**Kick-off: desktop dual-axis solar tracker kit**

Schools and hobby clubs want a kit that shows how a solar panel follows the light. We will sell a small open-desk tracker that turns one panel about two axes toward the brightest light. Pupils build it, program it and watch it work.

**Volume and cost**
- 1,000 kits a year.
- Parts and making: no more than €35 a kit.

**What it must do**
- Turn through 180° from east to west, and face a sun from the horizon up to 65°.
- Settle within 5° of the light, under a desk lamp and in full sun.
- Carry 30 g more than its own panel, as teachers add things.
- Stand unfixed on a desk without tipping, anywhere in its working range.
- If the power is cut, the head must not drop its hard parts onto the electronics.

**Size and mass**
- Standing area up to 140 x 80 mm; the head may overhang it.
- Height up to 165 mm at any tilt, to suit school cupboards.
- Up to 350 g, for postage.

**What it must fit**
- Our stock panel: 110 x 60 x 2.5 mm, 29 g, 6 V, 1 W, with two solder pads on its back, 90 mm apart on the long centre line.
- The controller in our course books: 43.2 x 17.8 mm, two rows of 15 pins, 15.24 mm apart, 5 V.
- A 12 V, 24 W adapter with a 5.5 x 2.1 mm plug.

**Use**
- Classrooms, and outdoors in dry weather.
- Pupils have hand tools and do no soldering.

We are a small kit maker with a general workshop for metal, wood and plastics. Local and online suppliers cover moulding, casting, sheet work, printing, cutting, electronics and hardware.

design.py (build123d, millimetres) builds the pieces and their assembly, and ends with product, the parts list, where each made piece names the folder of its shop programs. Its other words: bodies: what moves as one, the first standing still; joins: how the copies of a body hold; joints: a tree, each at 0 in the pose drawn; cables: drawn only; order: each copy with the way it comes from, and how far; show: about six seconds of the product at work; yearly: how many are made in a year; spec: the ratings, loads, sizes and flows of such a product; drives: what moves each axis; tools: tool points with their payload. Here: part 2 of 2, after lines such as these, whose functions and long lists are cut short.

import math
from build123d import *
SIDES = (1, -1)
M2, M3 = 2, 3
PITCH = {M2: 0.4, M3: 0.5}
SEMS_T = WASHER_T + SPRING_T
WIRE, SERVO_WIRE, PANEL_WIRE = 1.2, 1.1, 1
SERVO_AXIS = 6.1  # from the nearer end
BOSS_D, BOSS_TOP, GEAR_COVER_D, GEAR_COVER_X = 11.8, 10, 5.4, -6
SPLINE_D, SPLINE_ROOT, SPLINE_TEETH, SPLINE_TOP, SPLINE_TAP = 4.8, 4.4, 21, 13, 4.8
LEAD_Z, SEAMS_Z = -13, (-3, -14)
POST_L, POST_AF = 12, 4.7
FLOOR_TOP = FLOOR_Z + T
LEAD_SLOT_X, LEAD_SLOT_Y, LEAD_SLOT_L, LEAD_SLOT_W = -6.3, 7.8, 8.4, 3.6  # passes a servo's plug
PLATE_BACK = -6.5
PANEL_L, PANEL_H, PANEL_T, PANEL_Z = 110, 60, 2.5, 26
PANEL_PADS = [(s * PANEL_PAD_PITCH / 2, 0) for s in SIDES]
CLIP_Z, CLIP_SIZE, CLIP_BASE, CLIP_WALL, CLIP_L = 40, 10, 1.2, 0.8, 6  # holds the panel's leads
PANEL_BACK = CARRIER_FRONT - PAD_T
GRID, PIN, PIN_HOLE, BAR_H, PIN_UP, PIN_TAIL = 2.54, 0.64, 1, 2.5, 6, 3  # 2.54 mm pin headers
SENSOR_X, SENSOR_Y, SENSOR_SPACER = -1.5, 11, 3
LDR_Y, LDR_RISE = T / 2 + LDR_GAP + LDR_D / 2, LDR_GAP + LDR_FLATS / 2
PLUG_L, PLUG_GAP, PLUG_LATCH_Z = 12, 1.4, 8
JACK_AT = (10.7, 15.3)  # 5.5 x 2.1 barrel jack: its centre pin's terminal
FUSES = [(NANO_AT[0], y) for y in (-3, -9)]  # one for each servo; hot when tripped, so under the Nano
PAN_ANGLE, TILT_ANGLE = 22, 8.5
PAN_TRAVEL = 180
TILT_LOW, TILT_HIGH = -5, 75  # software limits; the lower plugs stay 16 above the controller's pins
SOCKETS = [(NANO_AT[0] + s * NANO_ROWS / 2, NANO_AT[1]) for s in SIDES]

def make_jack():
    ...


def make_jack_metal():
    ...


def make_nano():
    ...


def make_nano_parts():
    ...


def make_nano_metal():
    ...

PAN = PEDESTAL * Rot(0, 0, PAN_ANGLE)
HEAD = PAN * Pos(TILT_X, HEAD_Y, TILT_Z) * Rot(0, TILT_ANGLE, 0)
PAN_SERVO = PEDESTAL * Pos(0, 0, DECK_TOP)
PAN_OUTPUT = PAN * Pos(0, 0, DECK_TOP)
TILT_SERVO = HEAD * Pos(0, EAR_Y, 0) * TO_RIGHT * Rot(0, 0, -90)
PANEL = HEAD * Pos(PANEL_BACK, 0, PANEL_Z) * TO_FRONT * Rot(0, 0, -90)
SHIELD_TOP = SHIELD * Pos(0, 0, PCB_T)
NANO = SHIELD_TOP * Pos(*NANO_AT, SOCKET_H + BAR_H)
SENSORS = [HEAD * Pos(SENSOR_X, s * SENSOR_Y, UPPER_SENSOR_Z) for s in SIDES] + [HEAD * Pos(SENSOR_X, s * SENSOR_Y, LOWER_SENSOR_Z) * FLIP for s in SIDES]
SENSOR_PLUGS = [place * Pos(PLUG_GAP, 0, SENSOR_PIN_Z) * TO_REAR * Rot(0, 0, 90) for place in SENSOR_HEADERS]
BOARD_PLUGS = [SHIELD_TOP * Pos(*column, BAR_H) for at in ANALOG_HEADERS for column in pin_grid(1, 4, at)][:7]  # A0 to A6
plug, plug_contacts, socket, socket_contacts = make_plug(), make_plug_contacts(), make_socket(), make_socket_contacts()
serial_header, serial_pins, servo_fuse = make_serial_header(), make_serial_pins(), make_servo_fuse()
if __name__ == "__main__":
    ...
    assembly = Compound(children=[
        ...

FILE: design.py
        *[SHIELD_TOP * Pos(at) * socket for at in SOCKETS],  # Nano socket
        *[SHIELD_TOP * Pos(at) * socket_contacts for at in SOCKETS],  # Nano socket contacts
        SHIELD_TOP * Pos(JACK_AT) * make_jack(),  # Power jack-1
        SHIELD_TOP * Pos(JACK_AT) * make_jack_metal(),  # Power jack contacts-1
        *[SHIELD_TOP * Pos(at) * servo_fuse for at in FUSES],  # Servo fuse
        NANO * make_nano(),  # Nano-1
        NANO * make_nano_parts(),  # Nano parts-1
        NANO * make_nano_metal(),  # Nano pins-1
        *[place * plug for place in SENSOR_PLUGS + BOARD_PLUGS],  # Plug
        *[place * plug_contacts for place in SENSOR_PLUGS + BOARD_PLUGS],  # Plug contacts
    ])


def at(frame, *point):
    return [round(v, 3) for v in (frame * Pos(*point)).position]


def toward(frame, *way):
    return [round(v, 5) for v in (frame * Pos(*way)).position - frame.position]


def copies(name, *numbers):
    """copies("Post", 4): the first four; copies("Post", 2, 3): the second to the third."""
    first, last = numbers if len(numbers) == 2 else (1, *numbers)
    return [f"{name}-{k}" for k in range(first, last + 1)]


def thread(d, start, end, male=False):
    return {"male": male, "d": d, "pitch": PITCH[d], "from": list(start), "to": list(end)}


def put(names, frame=None, *way, travel=25):
    names = [names] if isinstance(names, str) else names
    return {"put": names, "from": toward(frame, *way), "travel": travel} if frame else {"put": names}


WORLD = Location()
COLOURS = {"brown": "#6b3a24", "red": "#d8302a", "orange": "#f08424", "yellow": "#ecd43a", "green": "#22a05c", "blue": "#2648c8", "violet": "#6a3cb0", "grey": "#9c9ca8", "white": "#e8e8f0", "black": "#18181a"}
RIBBON = ["brown", "red", "orange", "yellow", "green", "blue", "violet", "grey", "white", "black", "brown", "red"]
RIBBON_WAY = [  # the middle of the ribbon and its heading; it hangs free between its plugs, with its slack in a bow behind the panel
    ("head", HEAD, (34, -21, 61), (0, -0.15, -1)),
    ("head", HEAD, (13, -25, 38), (-0.8, 0.35, -0.45)),
    ("yoke", PAN, (22, 0, 51), (0.5, 0, -0.9)),
]


def via(body, frame, point, way):
    return [body, at(frame, *point), toward(frame, *Vector(way).normalized())]


def abreast(body, frame, point, way, aside):
    """A point of one core of a flat cable, which lies aside from the cable's middle, square to its heading."""
    way, aside = Vector(way).normalized(), Vector(aside)
    square = aside - way * aside.dot(way)
    return via(body, frame, Vector(point) + square.normalized() * aside.length if aside.length else point, way)


def wire(colour, d, *through):
    return {"d": d, "finish": f"{COLOURS[colour]} plastic", "through": list(through)}


def into(plug_place, way):
    """The last two points of a wire that drops into way -1, 0 or 1 of a plug on the board."""
    return [via("base", plug_place, (way * GRID, 0, PLUG_L + rise), (0, 0, -1)) for rise in (3, -1)]


def ribbon_wire(k):
    """Joins like ways at both ends: -1 ground, 0 +5V, 1 signal. The lower modules hang upside down, so theirs lie the other way round."""
    sensor = (2, 0, 1, 3)[k // 3]
    lane, lower = (5.5 - k) * WIRE, sensor > 1
    way = k % 3 - 1 if lower else 1 - k % 3
    start = via("head", SENSOR_PLUGS[sensor], (way * GRID, 0, PLUG_L - 1), (0, 0, 1))
    plug_y = (HEAD.inverse() * Pos(start[1])).position.Y
    run = RIBBON_WAY[0][2][1] + lane - plug_y  # sideways, from the plug to the wire's lane
    fan = [((27, plug_y + run / 10, 67), (0, run / 40, 1)), ((31, plug_y + run / 2, 73), (0.5, run / 15, 0))] if lower else [((30, plug_y + run / 2, 77), (0.4, run / 20, -0.4))]
    return wire(RIBBON[k], WIRE, start, *[via("head", HEAD, *point) for point in fan], *[abreast(*point, (0, lane, 0)) for point in RIBBON_WAY], *into(BOARD_PLUGS[(1, 0, 2, 3)[k // 3]], way))


def pan_lead(colour, k):
    off = k * SERVO_WIRE
    return wire(colour, SERVO_WIRE,
                via("base", PAN_SERVO, (SERVO_AXIS, off, LEAD_Z), (1, 0, 0)),
                via("base", WORLD, (-14, 0, 12.5 + off), (1, 0, 0.1)),  # on edge between the rear posts
                via("base", WORLD, (-5.5 - off, -1.5, 21), (0, -0.2, 1)),
                via("base", WORLD, (-6 - off, -4.5, 31.5), (0, -0.1, 1)),
                via("base", WORLD, (1 + off, -6, 38.5 + 1.3 * off), (1, -0.1, 0)),
                *into(BOARD_PLUGS[4], k))


def tilt_lead(colour, k):
    off = k * SERVO_WIRE
    return wire(colour, SERVO_WIRE,
                via("head", TILT_SERVO, (SERVO_AXIS, off, LEAD_Z), (1, 0, 0)),
                via("yoke", PAN, (LEAD_SLOT_X - 0.5 + 0.3 * off, LEAD_SLOT_Y + 1.8 + off, FLOOR_TOP + 1), (0.3, 0, -1)),  # slides in the outer end of the floor's slot, which has tumbled edges and no grommet
                abreast("yoke", PAN, (-4, 14, 33.5), (0.2, 1, -0.4), (0, 0, off)),  # clear of the gear cover
                abreast("base", WORLD, (-16, 29, 22), (0.2, -0.1, -1), (0, off, 0)),  # slack loop for the pan
                abreast("base", WORLD, (-9, 17, 16), (0.3, -1, 0.3), (0, 0, -off)),
                abreast("base", WORLD, (-5, 6, 27), (0, -0.5, 1), (0, -off, 0)),
                via("base", WORLD, (off, off - 6, 42 + off), (0.8, -0.6, 0)),
                *into(BOARD_PLUGS[5], k))


def panel_lead(colour, pad, way):
    side, lane, clip_x = -way, -way * PANEL_WIRE / 2, PLATE_BACK + CLIP_BASE + PANEL_WIRE / 2
    return wire(colour, PANEL_WIRE,
                via("head", PANEL, (*pad, -0.2 - PANEL_WIRE / 2), (0, -1, 0)),
                via("head", HEAD, (PANEL_BACK + 1.2, side * abs(pad[0]), 19), (0.1, 0, -1)),  # out from under the carrier's wing
                via("head", HEAD, (-8, side * 38, 12), (0.5, -side, 0)),
                via("head", HEAD, (-5, side * 27, 26), (0, -0.3 * side, 1)),
                via("head", HEAD, (clip_x, side * 9, 52), (0, -side, 0)),
                *[via("head", HEAD, (clip_x, lane, CLIP_Z + s * CLIP_L / 2), (0, 0, -1)) for s in SIDES],
                via("head", HEAD, (7, lane - 3.5, 28), (1, 0, 0.3)),
                via("base", WORLD, (15 + lane, 3 + lane, 48), (0.3, -0.7, -0.6)),  # slack loop, over the foot of the ribbon
                via("base", WORLD, (13 + lane, -8.5 - lane, 42), (-0.4, -0.7, -0.5)),
                *into(BOARD_PLUGS[6], way))


# Supply: a 12 V 2 A adapter at the barrel jack (9 V will do), through a resettable fuse (holds 1.1 A, trips at 1.95) and a diode against a reversed plug; 0.85 A with both servos stalled.
# Servo rail, 5 V 2 A, from a step-down converter that limits its current: ports A4 to A7 and the digital ports. Both servos take 0.8 A at stall, each with its own H-bridge and potentiometer.
# Ports A4 and A5 each draw through a resettable fuse of their own (holds 0.3 A, trips at 0.6); the other ports have none.
# Logic rail, 5 V 0.1 A, from the Nano's own regulator or from USB: the Nano and the four sensor dividers. +3V3, 0.1 A: spare header.
# USB can't reach the servo rail. There is no switch: pulling the adapter's plug stops both drives.
# Sensors: three ribbon wires each (ground, +5V, signal) to ports A0 to A3. Pan servo: its lead to port A4. Tilt servo: its lead to port A5, through the bracket's floor.
# Panel, 6 V 0.17 A: two leads to port A6, where a 2:1 divider lets the Nano read its voltage.
# Slack: pulled straight at either end of the pan with the head upright, the ribbon needs 130 of its 145 to 165, and the panel's leads 85 of their 105 from the clip.
# At the tilt limit the ribbon's bow passes 3 above the Nano's pins. The program trims each servo's zero, and parks the head upright before the plug is pulled.
SERVO_LEAD = (("brown", -1), ("red", 0), ("orange", 1))
CABLES = [*[ribbon_wire(k) for k in range(len(RIBBON))], *[lead(*core) for lead in (pan_lead, tilt_lead) for core in SERVO_LEAD], panel_lead("red", PANEL_PADS[0], 1), panel_lead("black", PANEL_PADS[1], -1)]

SERVO = "hobby servo MG90S, micro 13 g, metal gears, 4.8 to 6 V, 0.18 N m"
SOLAR = "epoxy solar module 6 V 1 W, 110 x 60, twelve cell strips, black rim"
CONTROLLER = "Arduino Nano v3 controller module, 5 V, with pin headers"
JACK = "power jack DC-005, 5.5 x 2.1, board mounting, 2.5 A"
SOCKET = "socket strip 1x15 with box contacts for 0.64 square pins, 2.54 mm pitch, 8.5 mm high, 3 A"
PLUG = "crimp plug, 3 ways, 2.54 mm pitch, 3 A"
LDR = {"bought": "photoresistor GL5528, 5 mm, 10 k at 10 lux", "material": "ceramic", "finish": "#e8d8d4 plastic", "grams": 0.25}
ALUMINIUM = {"material": "aluminium 5052-H32", "finish": "aluminium"}
BLACK_STEEL = {"finish": "blackened steel"}
CELL_NAMES = [f"{corner} photoresistor" for corner in ("Upper left", "Upper right", "Lower left", "Lower right")]  # one bought part, its legs bent four ways


def header(name, size, colour):
    bought = f"pin header {size}, 2.54 mm pitch, 3 A"
    return {f"{name} header": {"bought": bought, "material": "pbt", "finish": f"{colour} plastic"}, f"{name} pins": {"bought": bought, "material": "brass", "finish": "tinned"}}


def mini(length):
    return {"bought": f"miniature pan head screw M2x{length}, cross recess, with locking patch", "material": "steel", **BLACK_STEEL, "threads": [thread(M2, (0, 0, 0), (0, 0, -length), True)]}


def sems(length):
    return {"bought": f"socket cap sems screw M3x{length}, with captive spring and flat washer", "material": "steel", **BLACK_STEEL, "threads": [thread(M3, (0, 0, 0), (0, 0, SEMS_T - length), True)]}


def module(k):
    return {"group": f"sensor {k}", "steps": [put(f"Sensor board-{k}"), put([f"Sensor header-{k}", f"Sensor pins-{k}"], SENSORS[k - 1], 0, 0, 1), put(f"{CELL_NAMES[k - 1]}-1", SENSORS[k - 1], 0, 0, 1)]}


BOARD_PARTS = [(f"{name} header-{k}", f"{name} pins-{k}") for name, count in (("Port", 6), ("Bus", 2), ("Serial", 2)) for k in range(1, count + 1)]
BOARD_PARTS += [("Power jack-1", "Power jack contacts-1"), *zip(copies("Nano socket", 2), copies("Nano socket contacts", 2))]
PLUGS = list(zip(copies("Plug", 11), copies("Plug contacts", 11)))
PAN_LINK = ["Servo output-1", "Servo output-2", "Cross horn-1", "Arm horn-1", "Pan bracket-1", "Side plate-1", *copies("Centre screw", 2), *copies("Horn screw", 5), *copies("Nut M2", 5), *copies("Side screw", 2)]
TILT_LINK = ["Tilt plate-1", "Servo case-2", *copies("Ear screw", 2, 3), "Pivot bush-1", "Pivot screw-1", "Carrier-1", *copies("Carrier screw", 2), *copies("Carrier bolt", 2), *copies("Nut M3", 4),
             *copies("Foam pad", 2), "Lead clip-1", "Panel-1", "Panel cells-1", "Panel pads-1", "Shade plate-1", "Shade fin-1", "Fin screw-1", "Long fin screw-1",
             *copies("Sensor spacer", 8), *copies("Sensor screw", 8), *[f"{name}-1" for name in CELL_NAMES],
             *[copy for name in ("Sensor board", "Sensor header", "Sensor pins", "Plug", "Plug contacts") for copy in copies(name, 4)]]

product = {
    "name": "Dual-axis solar tracker kit",
    "yearly": 1000,
    "pieces": {
        "Base": {"folder": "base", "material": "acrylic", "finish": "#141418 plastic"},
        "Lower plate": {"folder": "lower_plate", **ALUMINIUM},
        "Upper plate": {"folder": "upper_plate", **ALUMINIUM},
        "Pan bracket": {"folder": "pan_bracket", **ALUMINIUM},
        "Side plate": {"folder": "side_plate", **ALUMINIUM},
        "Tilt plate": {"folder": "tilt_plate", **ALUMINIUM},
        "Carrier": {"folder": "carrier", **ALUMINIUM},
        "Shade plate": {"folder": "shade_plate", **ALUMINIUM},
        "Shade fin": {"folder": "shade_fin", **ALUMINIUM},
        "Pivot bush": {"folder": "pivot_bush", "material": "brass C360", "finish": "brass"},
        "Foam pad": {"folder": "foam_pad", "material": "foam", "finish": "#22262e plastic"},
        "Expansion board": {"folder": "expansion_board", "material": "FR4", "finish": "#17508c plastic"},
        "Sensor board": {"folder": "sensor_board", "material": "FR4", "finish": "black plastic"},
        "Servo case": {"bought": SERVO, "material": "pa6, glass-filled", "finish": "#26241f plastic", "grams": 12.7},
        "Servo output": {"bought": SERVO, "material": "brass", "finish": "brass", "grams": 0.7, "threads": [thread(M2, (0, 0, SPLINE_TOP), (0, 0, SPLINE_TOP - SPLINE_TAP))]},
        "Cross horn": {"bought": "servo horn, four arms, 21-tooth spline 4.8, holes for M2", "material": "PA6", "finish": "black plastic", "grams": 0.6},
        "Arm horn": {"bought": "servo horn, one arm, 21-tooth spline 4.8, holes for M2", "material": "PA6", "finish": "black plastic", "grams": 0.3},
        "Panel": {"bought": SOLAR, "material": "fibreglass and epoxy", "finish": "#0c0c10 plastic", "grams": 25.2},
        "Panel cells": {"bought": SOLAR, "material": "silicon", "finish": "#1d2c6e plastic", "grams": 3.3},
        "Panel pads": {"bought": SOLAR, "material": "tinned copper", "finish": "tinned"},
        "Nano": {"bought": CONTROLLER, "material": "FR4", "finish": "#1f5f9c plastic", "grams": 2.6},
        "Nano parts": {"bought": CONTROLLER, "material": "pbt", "finish": "black plastic", "grams": 1.2},
        "Nano pins": {"bought": CONTROLLER, "material": "brass", "finish": "tinned", "grams": 2.7},
        "Nano socket": {"bought": SOCKET, "material": "pbt", "finish": "black plastic", "grams": 0.6},
        "Nano socket contacts": {"bought": SOCKET, "material": "brass", "finish": "tinned", "grams": 0.5},
        "Power jack": {"bought": JACK, "material": "pbt", "finish": "black plastic", "grams": 1.2},
        "Power jack contacts": {"bought": JACK, "material": "brass", "finish": "nickel", "grams": 0.4},
        "Servo fuse": {"bought": "resettable fuse, 1812 size, surface mounting, holds 0.3 A, trips at 0.6 A", "material": "FR4", "finish": "#1f6e3c plastic", "grams": 0.04},
        **header("Port", "3x4", "#e6dc3c"),
        **header("Bus", "2x3", "#e6dc3c"),
        **header("Serial", "1x4", "#e6dc3c"),
        **header("Sensor", "1x3 angled", "black"),
        **{name: LDR for name in CELL_NAMES},
        "Plug": {"bought": PLUG, "material": "pbt", "finish": "black plastic", "grams": 0.2},
        "Plug contacts": {"bought": PLUG, "material": "brass", "finish": "tinned", "grams": 0.2},
        "Post": {"bought": "hexagon standoff M3 x 12, female-female, 4.7 across flats, brass", "material": "brass", "finish": "brass", "grams": 1.4, "threads": [thread(M3, (0, 0, z), (0, 0, POST_L / 2)) for z in (0, POST_L)]},
        "Board spacer": {"bought": "round spacer M3 x 5, bore 3.2, outside 5.5, nylon", "material": "PA6", "finish": "black plastic"},
        "Sensor spacer": {"bought": "round spacer M2 x 3, bore 2.2, outside 5, nylon", "material": "PA6", "finish": "black plastic"},
        **{name: {"bought": f"ISO4762 M3x{length}", **BLACK_STEEL} for name, length in (("Post screw", 6), ("Base screw", 8), ("Fin screw", 8), ("Long fin screw", 10), ("Board screw", 14))},
        "Side screw": sems(6),
        "Carrier screw": sems(6),
        "Carrier bolt": sems(8),
        "Ear screw": mini(5),
        "Ear bolt": mini(8),
        "Centre screw": mini(5),
        "Pivot screw": mini(6),
        "Horn screw": mini(6),
        "Sensor screw": mini(6),
        "Nut M3": {"bought": "ISO4032 M3", "finish": "zinc steel"},
        "Lead clip": {"bought": "self-adhesive wire clip 10 x 10, nylon, for two 1 mm wires", "material": "PA6", "finish": "black plastic", "grams": 0.2},
        "Nut M2": {"bought": "ISO4032 M2", "finish": "zinc steel"},
    },
    "bodies": {"base": ["Base-1"], "yoke": PAN_LINK, "head": TILT_LINK},
    "joins": [
        *[[pad, other, "glue"] for pad in copies("Foam pad", 2) for other in ("Carrier-1", "Panel-1")],  # the tape's own adhesive
        ["Lead clip-1", "Tilt plate-1", "glue"],  # its own adhesive backing
        *[[pins, "Expansion board-1", "solder"] for _, pins in BOARD_PARTS],
        *[[fuse, "Expansion board-1", "solder"] for fuse in copies("Servo fuse", 2)],
        *[[pins, board, "solder"] for pins, board in zip(copies("Sensor pins", 4), copies("Sensor board", 4))],
        *[[f"{name}-1", board, "solder"] for name, board in zip(CELL_NAMES, copies("Sensor board", 4))],
        *[[name, "Nano-1", "solder"] for name in ("Nano pins-1", "Nano parts-1")],
        ["Panel cells-1", "Panel-1", "glue"],  # cast in the epoxy as sold
        ["Panel pads-1", "Panel-1", "glue"],  # copper of the panel's own laminate
        *[[*pair, "press"] for pair in BOARD_PARTS + list(zip(copies("Sensor header", 4), copies("Sensor pins", 4)))],  # metal and plastic of one bought part, pressed together by its maker
        *[[*pair, "snap"] for pair in PLUGS],
        *[["Nano pins-1", contacts, "press"] for contacts in copies("Nano socket contacts", 2)],  # spring contacts that unplug by hand
        *[[contacts, pins, "press"] for (_, contacts), pins in zip(PLUGS, copies("Sensor pins", 4) + ["Port pins-5"] * 4 + ["Port pins-6"] * 3)],  # spring contacts that unplug by hand
    ],
    "joints": [
        {"name": "pan", "type": "hinge", "on": "base", "moves": "yoke", "at": at(PAN_OUTPUT, 0, 0, BOSS_TOP), "axis": [0, 0, 1], "range": [s * PAN_TRAVEL / 2 - PAN_ANGLE for s in (-1, 1)]},
        {"name": "tilt", "type": "hinge", "on": "yoke", "moves": "head", "at": at(HEAD, 0, 0, 0), "axis": toward(HEAD, 0, 1, 0), "range": [TILT_LOW - TILT_ANGLE, TILT_HIGH - TILT_ANGLE]},
    ],
    "drives": [{"joint": joint, "by": [f"Servo case-{k}", f"Servo output-{k}"], "rated": 0.06, "peak": 0.18, "speed": 600} for k, joint in ((1, "pan"), (2, "tilt"))],  # stall torque at 4.8 V, a third of it steady; speed unloaded
    "tools": [{"on": "Panel-1", "at": at(PANEL, 0, 0, PANEL_T), "payload_kg": 0.03}],
    "cables": CABLES,
    "order": [
        put("Base-1"),
        {"group": "feet", "steps": [put("Lower plate-1"), put(copies("Post", 4), WORLD, 0, 0, 1), put(copies("Post screw", 4), WORLD, 0, 0, -1)]},
        put("@feet", WORLD, 0, 0, 1),
        put(copies("Base screw", 4), WORLD, 0, 0, 1),
        {"group": "deck", "steps": [put("Upper plate-1"), put(["Servo case-1", "Servo output-1"], WORLD, 0, 0, 1), put(["Ear screw-1", "Ear bolt-1"], WORLD, 0, 0, 1),
                                    put("Nut M2-6", WORLD, 0, 0, -1)]},  # the servo's lead goes through first, and its root passes the notch
        put("@deck", WORLD, 0, 0, 1),
        put(copies("Post screw", 5, 8), WORLD, 0, 0, 1),
        {"group": "electronics", "steps": [put("Expansion board-1"), put(copies("Servo fuse", 2), WORLD, 0, 0, 1), *[put(list(pair), WORLD, 0, 0, 1) for pair in BOARD_PARTS]]},
        put(copies("Board spacer", 4), WORLD, 0, 0, 1),
        put("@electronics", WORLD, 0, 0, 1, travel=40),
        put(copies("Board screw", 4), WORLD, 0, 0, 1, travel=40),
        put(["Nano-1", "Nano parts-1", "Nano pins-1"], WORLD, 0, 0, 1),
        {"group": "turntable", "steps": [put("Pan bracket-1"), put("Cross horn-1", WORLD, 0, 0, -1), put(copies("Horn screw", 3), WORLD, 0, 0, 1, travel=30), put(copies("Nut M2", 3), WORLD, 0, 0, -1)]},
        put("@turntable", WORLD, 0, 0, 1),  # each servo is driven to its middle before its horn goes on
        put("Centre screw-1", WORLD, 0, 0, 1, travel=35),
        {"group": "cradle", "steps": [put("Tilt plate-1"), put(["Servo case-2", "Servo output-2"], HEAD, 1, 0, 0), put(copies("Ear screw", 2, 3), HEAD, 0, -1, 0)]},
        put("@cradle", WORLD, 0, 0, 1),
        put("Pivot bush-1", HEAD, 0, 1, 0),
        put("Pivot screw-1", HEAD, 0, 1, 0),
        {"group": "side", "steps": [put("Side plate-1"), put("Arm horn-1", PAN, 0, 1, 0), put(copies("Horn screw", 4, 5), PAN, 0, -1, 0), put(copies("Nut M2", 4, 5), PAN, 0, 1, 0)]},
        put("@side", PAN, 0, -1, 0),
        put(copies("Side screw", 2), PAN, 0, -1, 0),
        put("Centre screw-2", PAN, 0, -1, 0),
        *[module(k) for k in range(1, 5)],
        {"group": "shades", "steps": [  # built on the bench, with the level shade lying flat
            put("Shade plate-1"), put("Shade fin-1", HEAD, -1, 0, 0, travel=40), put("Nut M3-3", HEAD, 0, 1, 0), put("Fin screw-1", HEAD, 0, 0, -1),
            put(copies("Sensor spacer", 4), HEAD, 0, 0, 1), put("@sensor 1", HEAD, 0, 0, 1), put("@sensor 2", HEAD, 0, 0, 1), put(copies("Sensor screw", 4), HEAD, 0, 0, 1)]},
        {"group": "sensor head", "steps": [
            put("Carrier-1"), put("@shades", HEAD, 0, 0, 1), put("Nut M3-4", HEAD, 0, 1, 0, travel=60), put("Long fin screw-1", HEAD, 1, 0, 0, travel=35),  # both fin screws go in with thread locker
            put(copies("Sensor spacer", 5, 8), HEAD, 0, 0, -1, travel=10),  # the carrier is now turned over, so that spacers and modules lie on its shelf
            *[{"put": [f"@sensor {k}"], "path": [toward(HEAD, 6, s * (SENSOR_Y - LDR_Y), -3.5), toward(HEAD, 35, 0, 0)]} for k, s in ((3, 1), (4, -1))],  # each cell threads its window
            put(copies("Sensor screw", 5, 8), HEAD, 0, 0, -1, travel=10)]},
        put("@sensor head", HEAD, -1, 0, 0, travel=40),
        put(copies("Carrier screw", 2) + copies("Carrier bolt", 2), HEAD, 1, 0, 0),
        put(copies("Nut M3", 2), HEAD, -1, 0, 0),
        put("Lead clip-1", HEAD, 1, 0, 0),
        put(copies("Foam pad", 2), HEAD, -1, 0, 0),
        put(["Panel-1", "Panel cells-1", "Panel pads-1"], HEAD, -1, 0, 0, travel=30),  # with its two leads already soldered on
        *[put(list(pair), HEAD, 1, 0, 0) for pair in PLUGS[:4]],
        *[put(list(pair), WORLD, 0, 0, 1, travel=15) for pair in PLUGS[4:]],
    ],
    "show": [
        {"move": {"pan": 55, "tilt": 0}, "seconds": 1},
        {"move": {"pan": 20, "tilt": 30}, "seconds": 1},
        {"move": {"pan": -22, "tilt": 48}, "seconds": 1},
        {"move": {"pan": -65, "tilt": 30}, "seconds": 1},
        {"move": {"pan": -100, "tilt": 0}, "seconds": 1},
        {"move": {"pan": 0, "tilt": 0}, "seconds": 1.3},
    ],
    "spec": {"grams": 275, "volts": 12, "watts": 24},
}
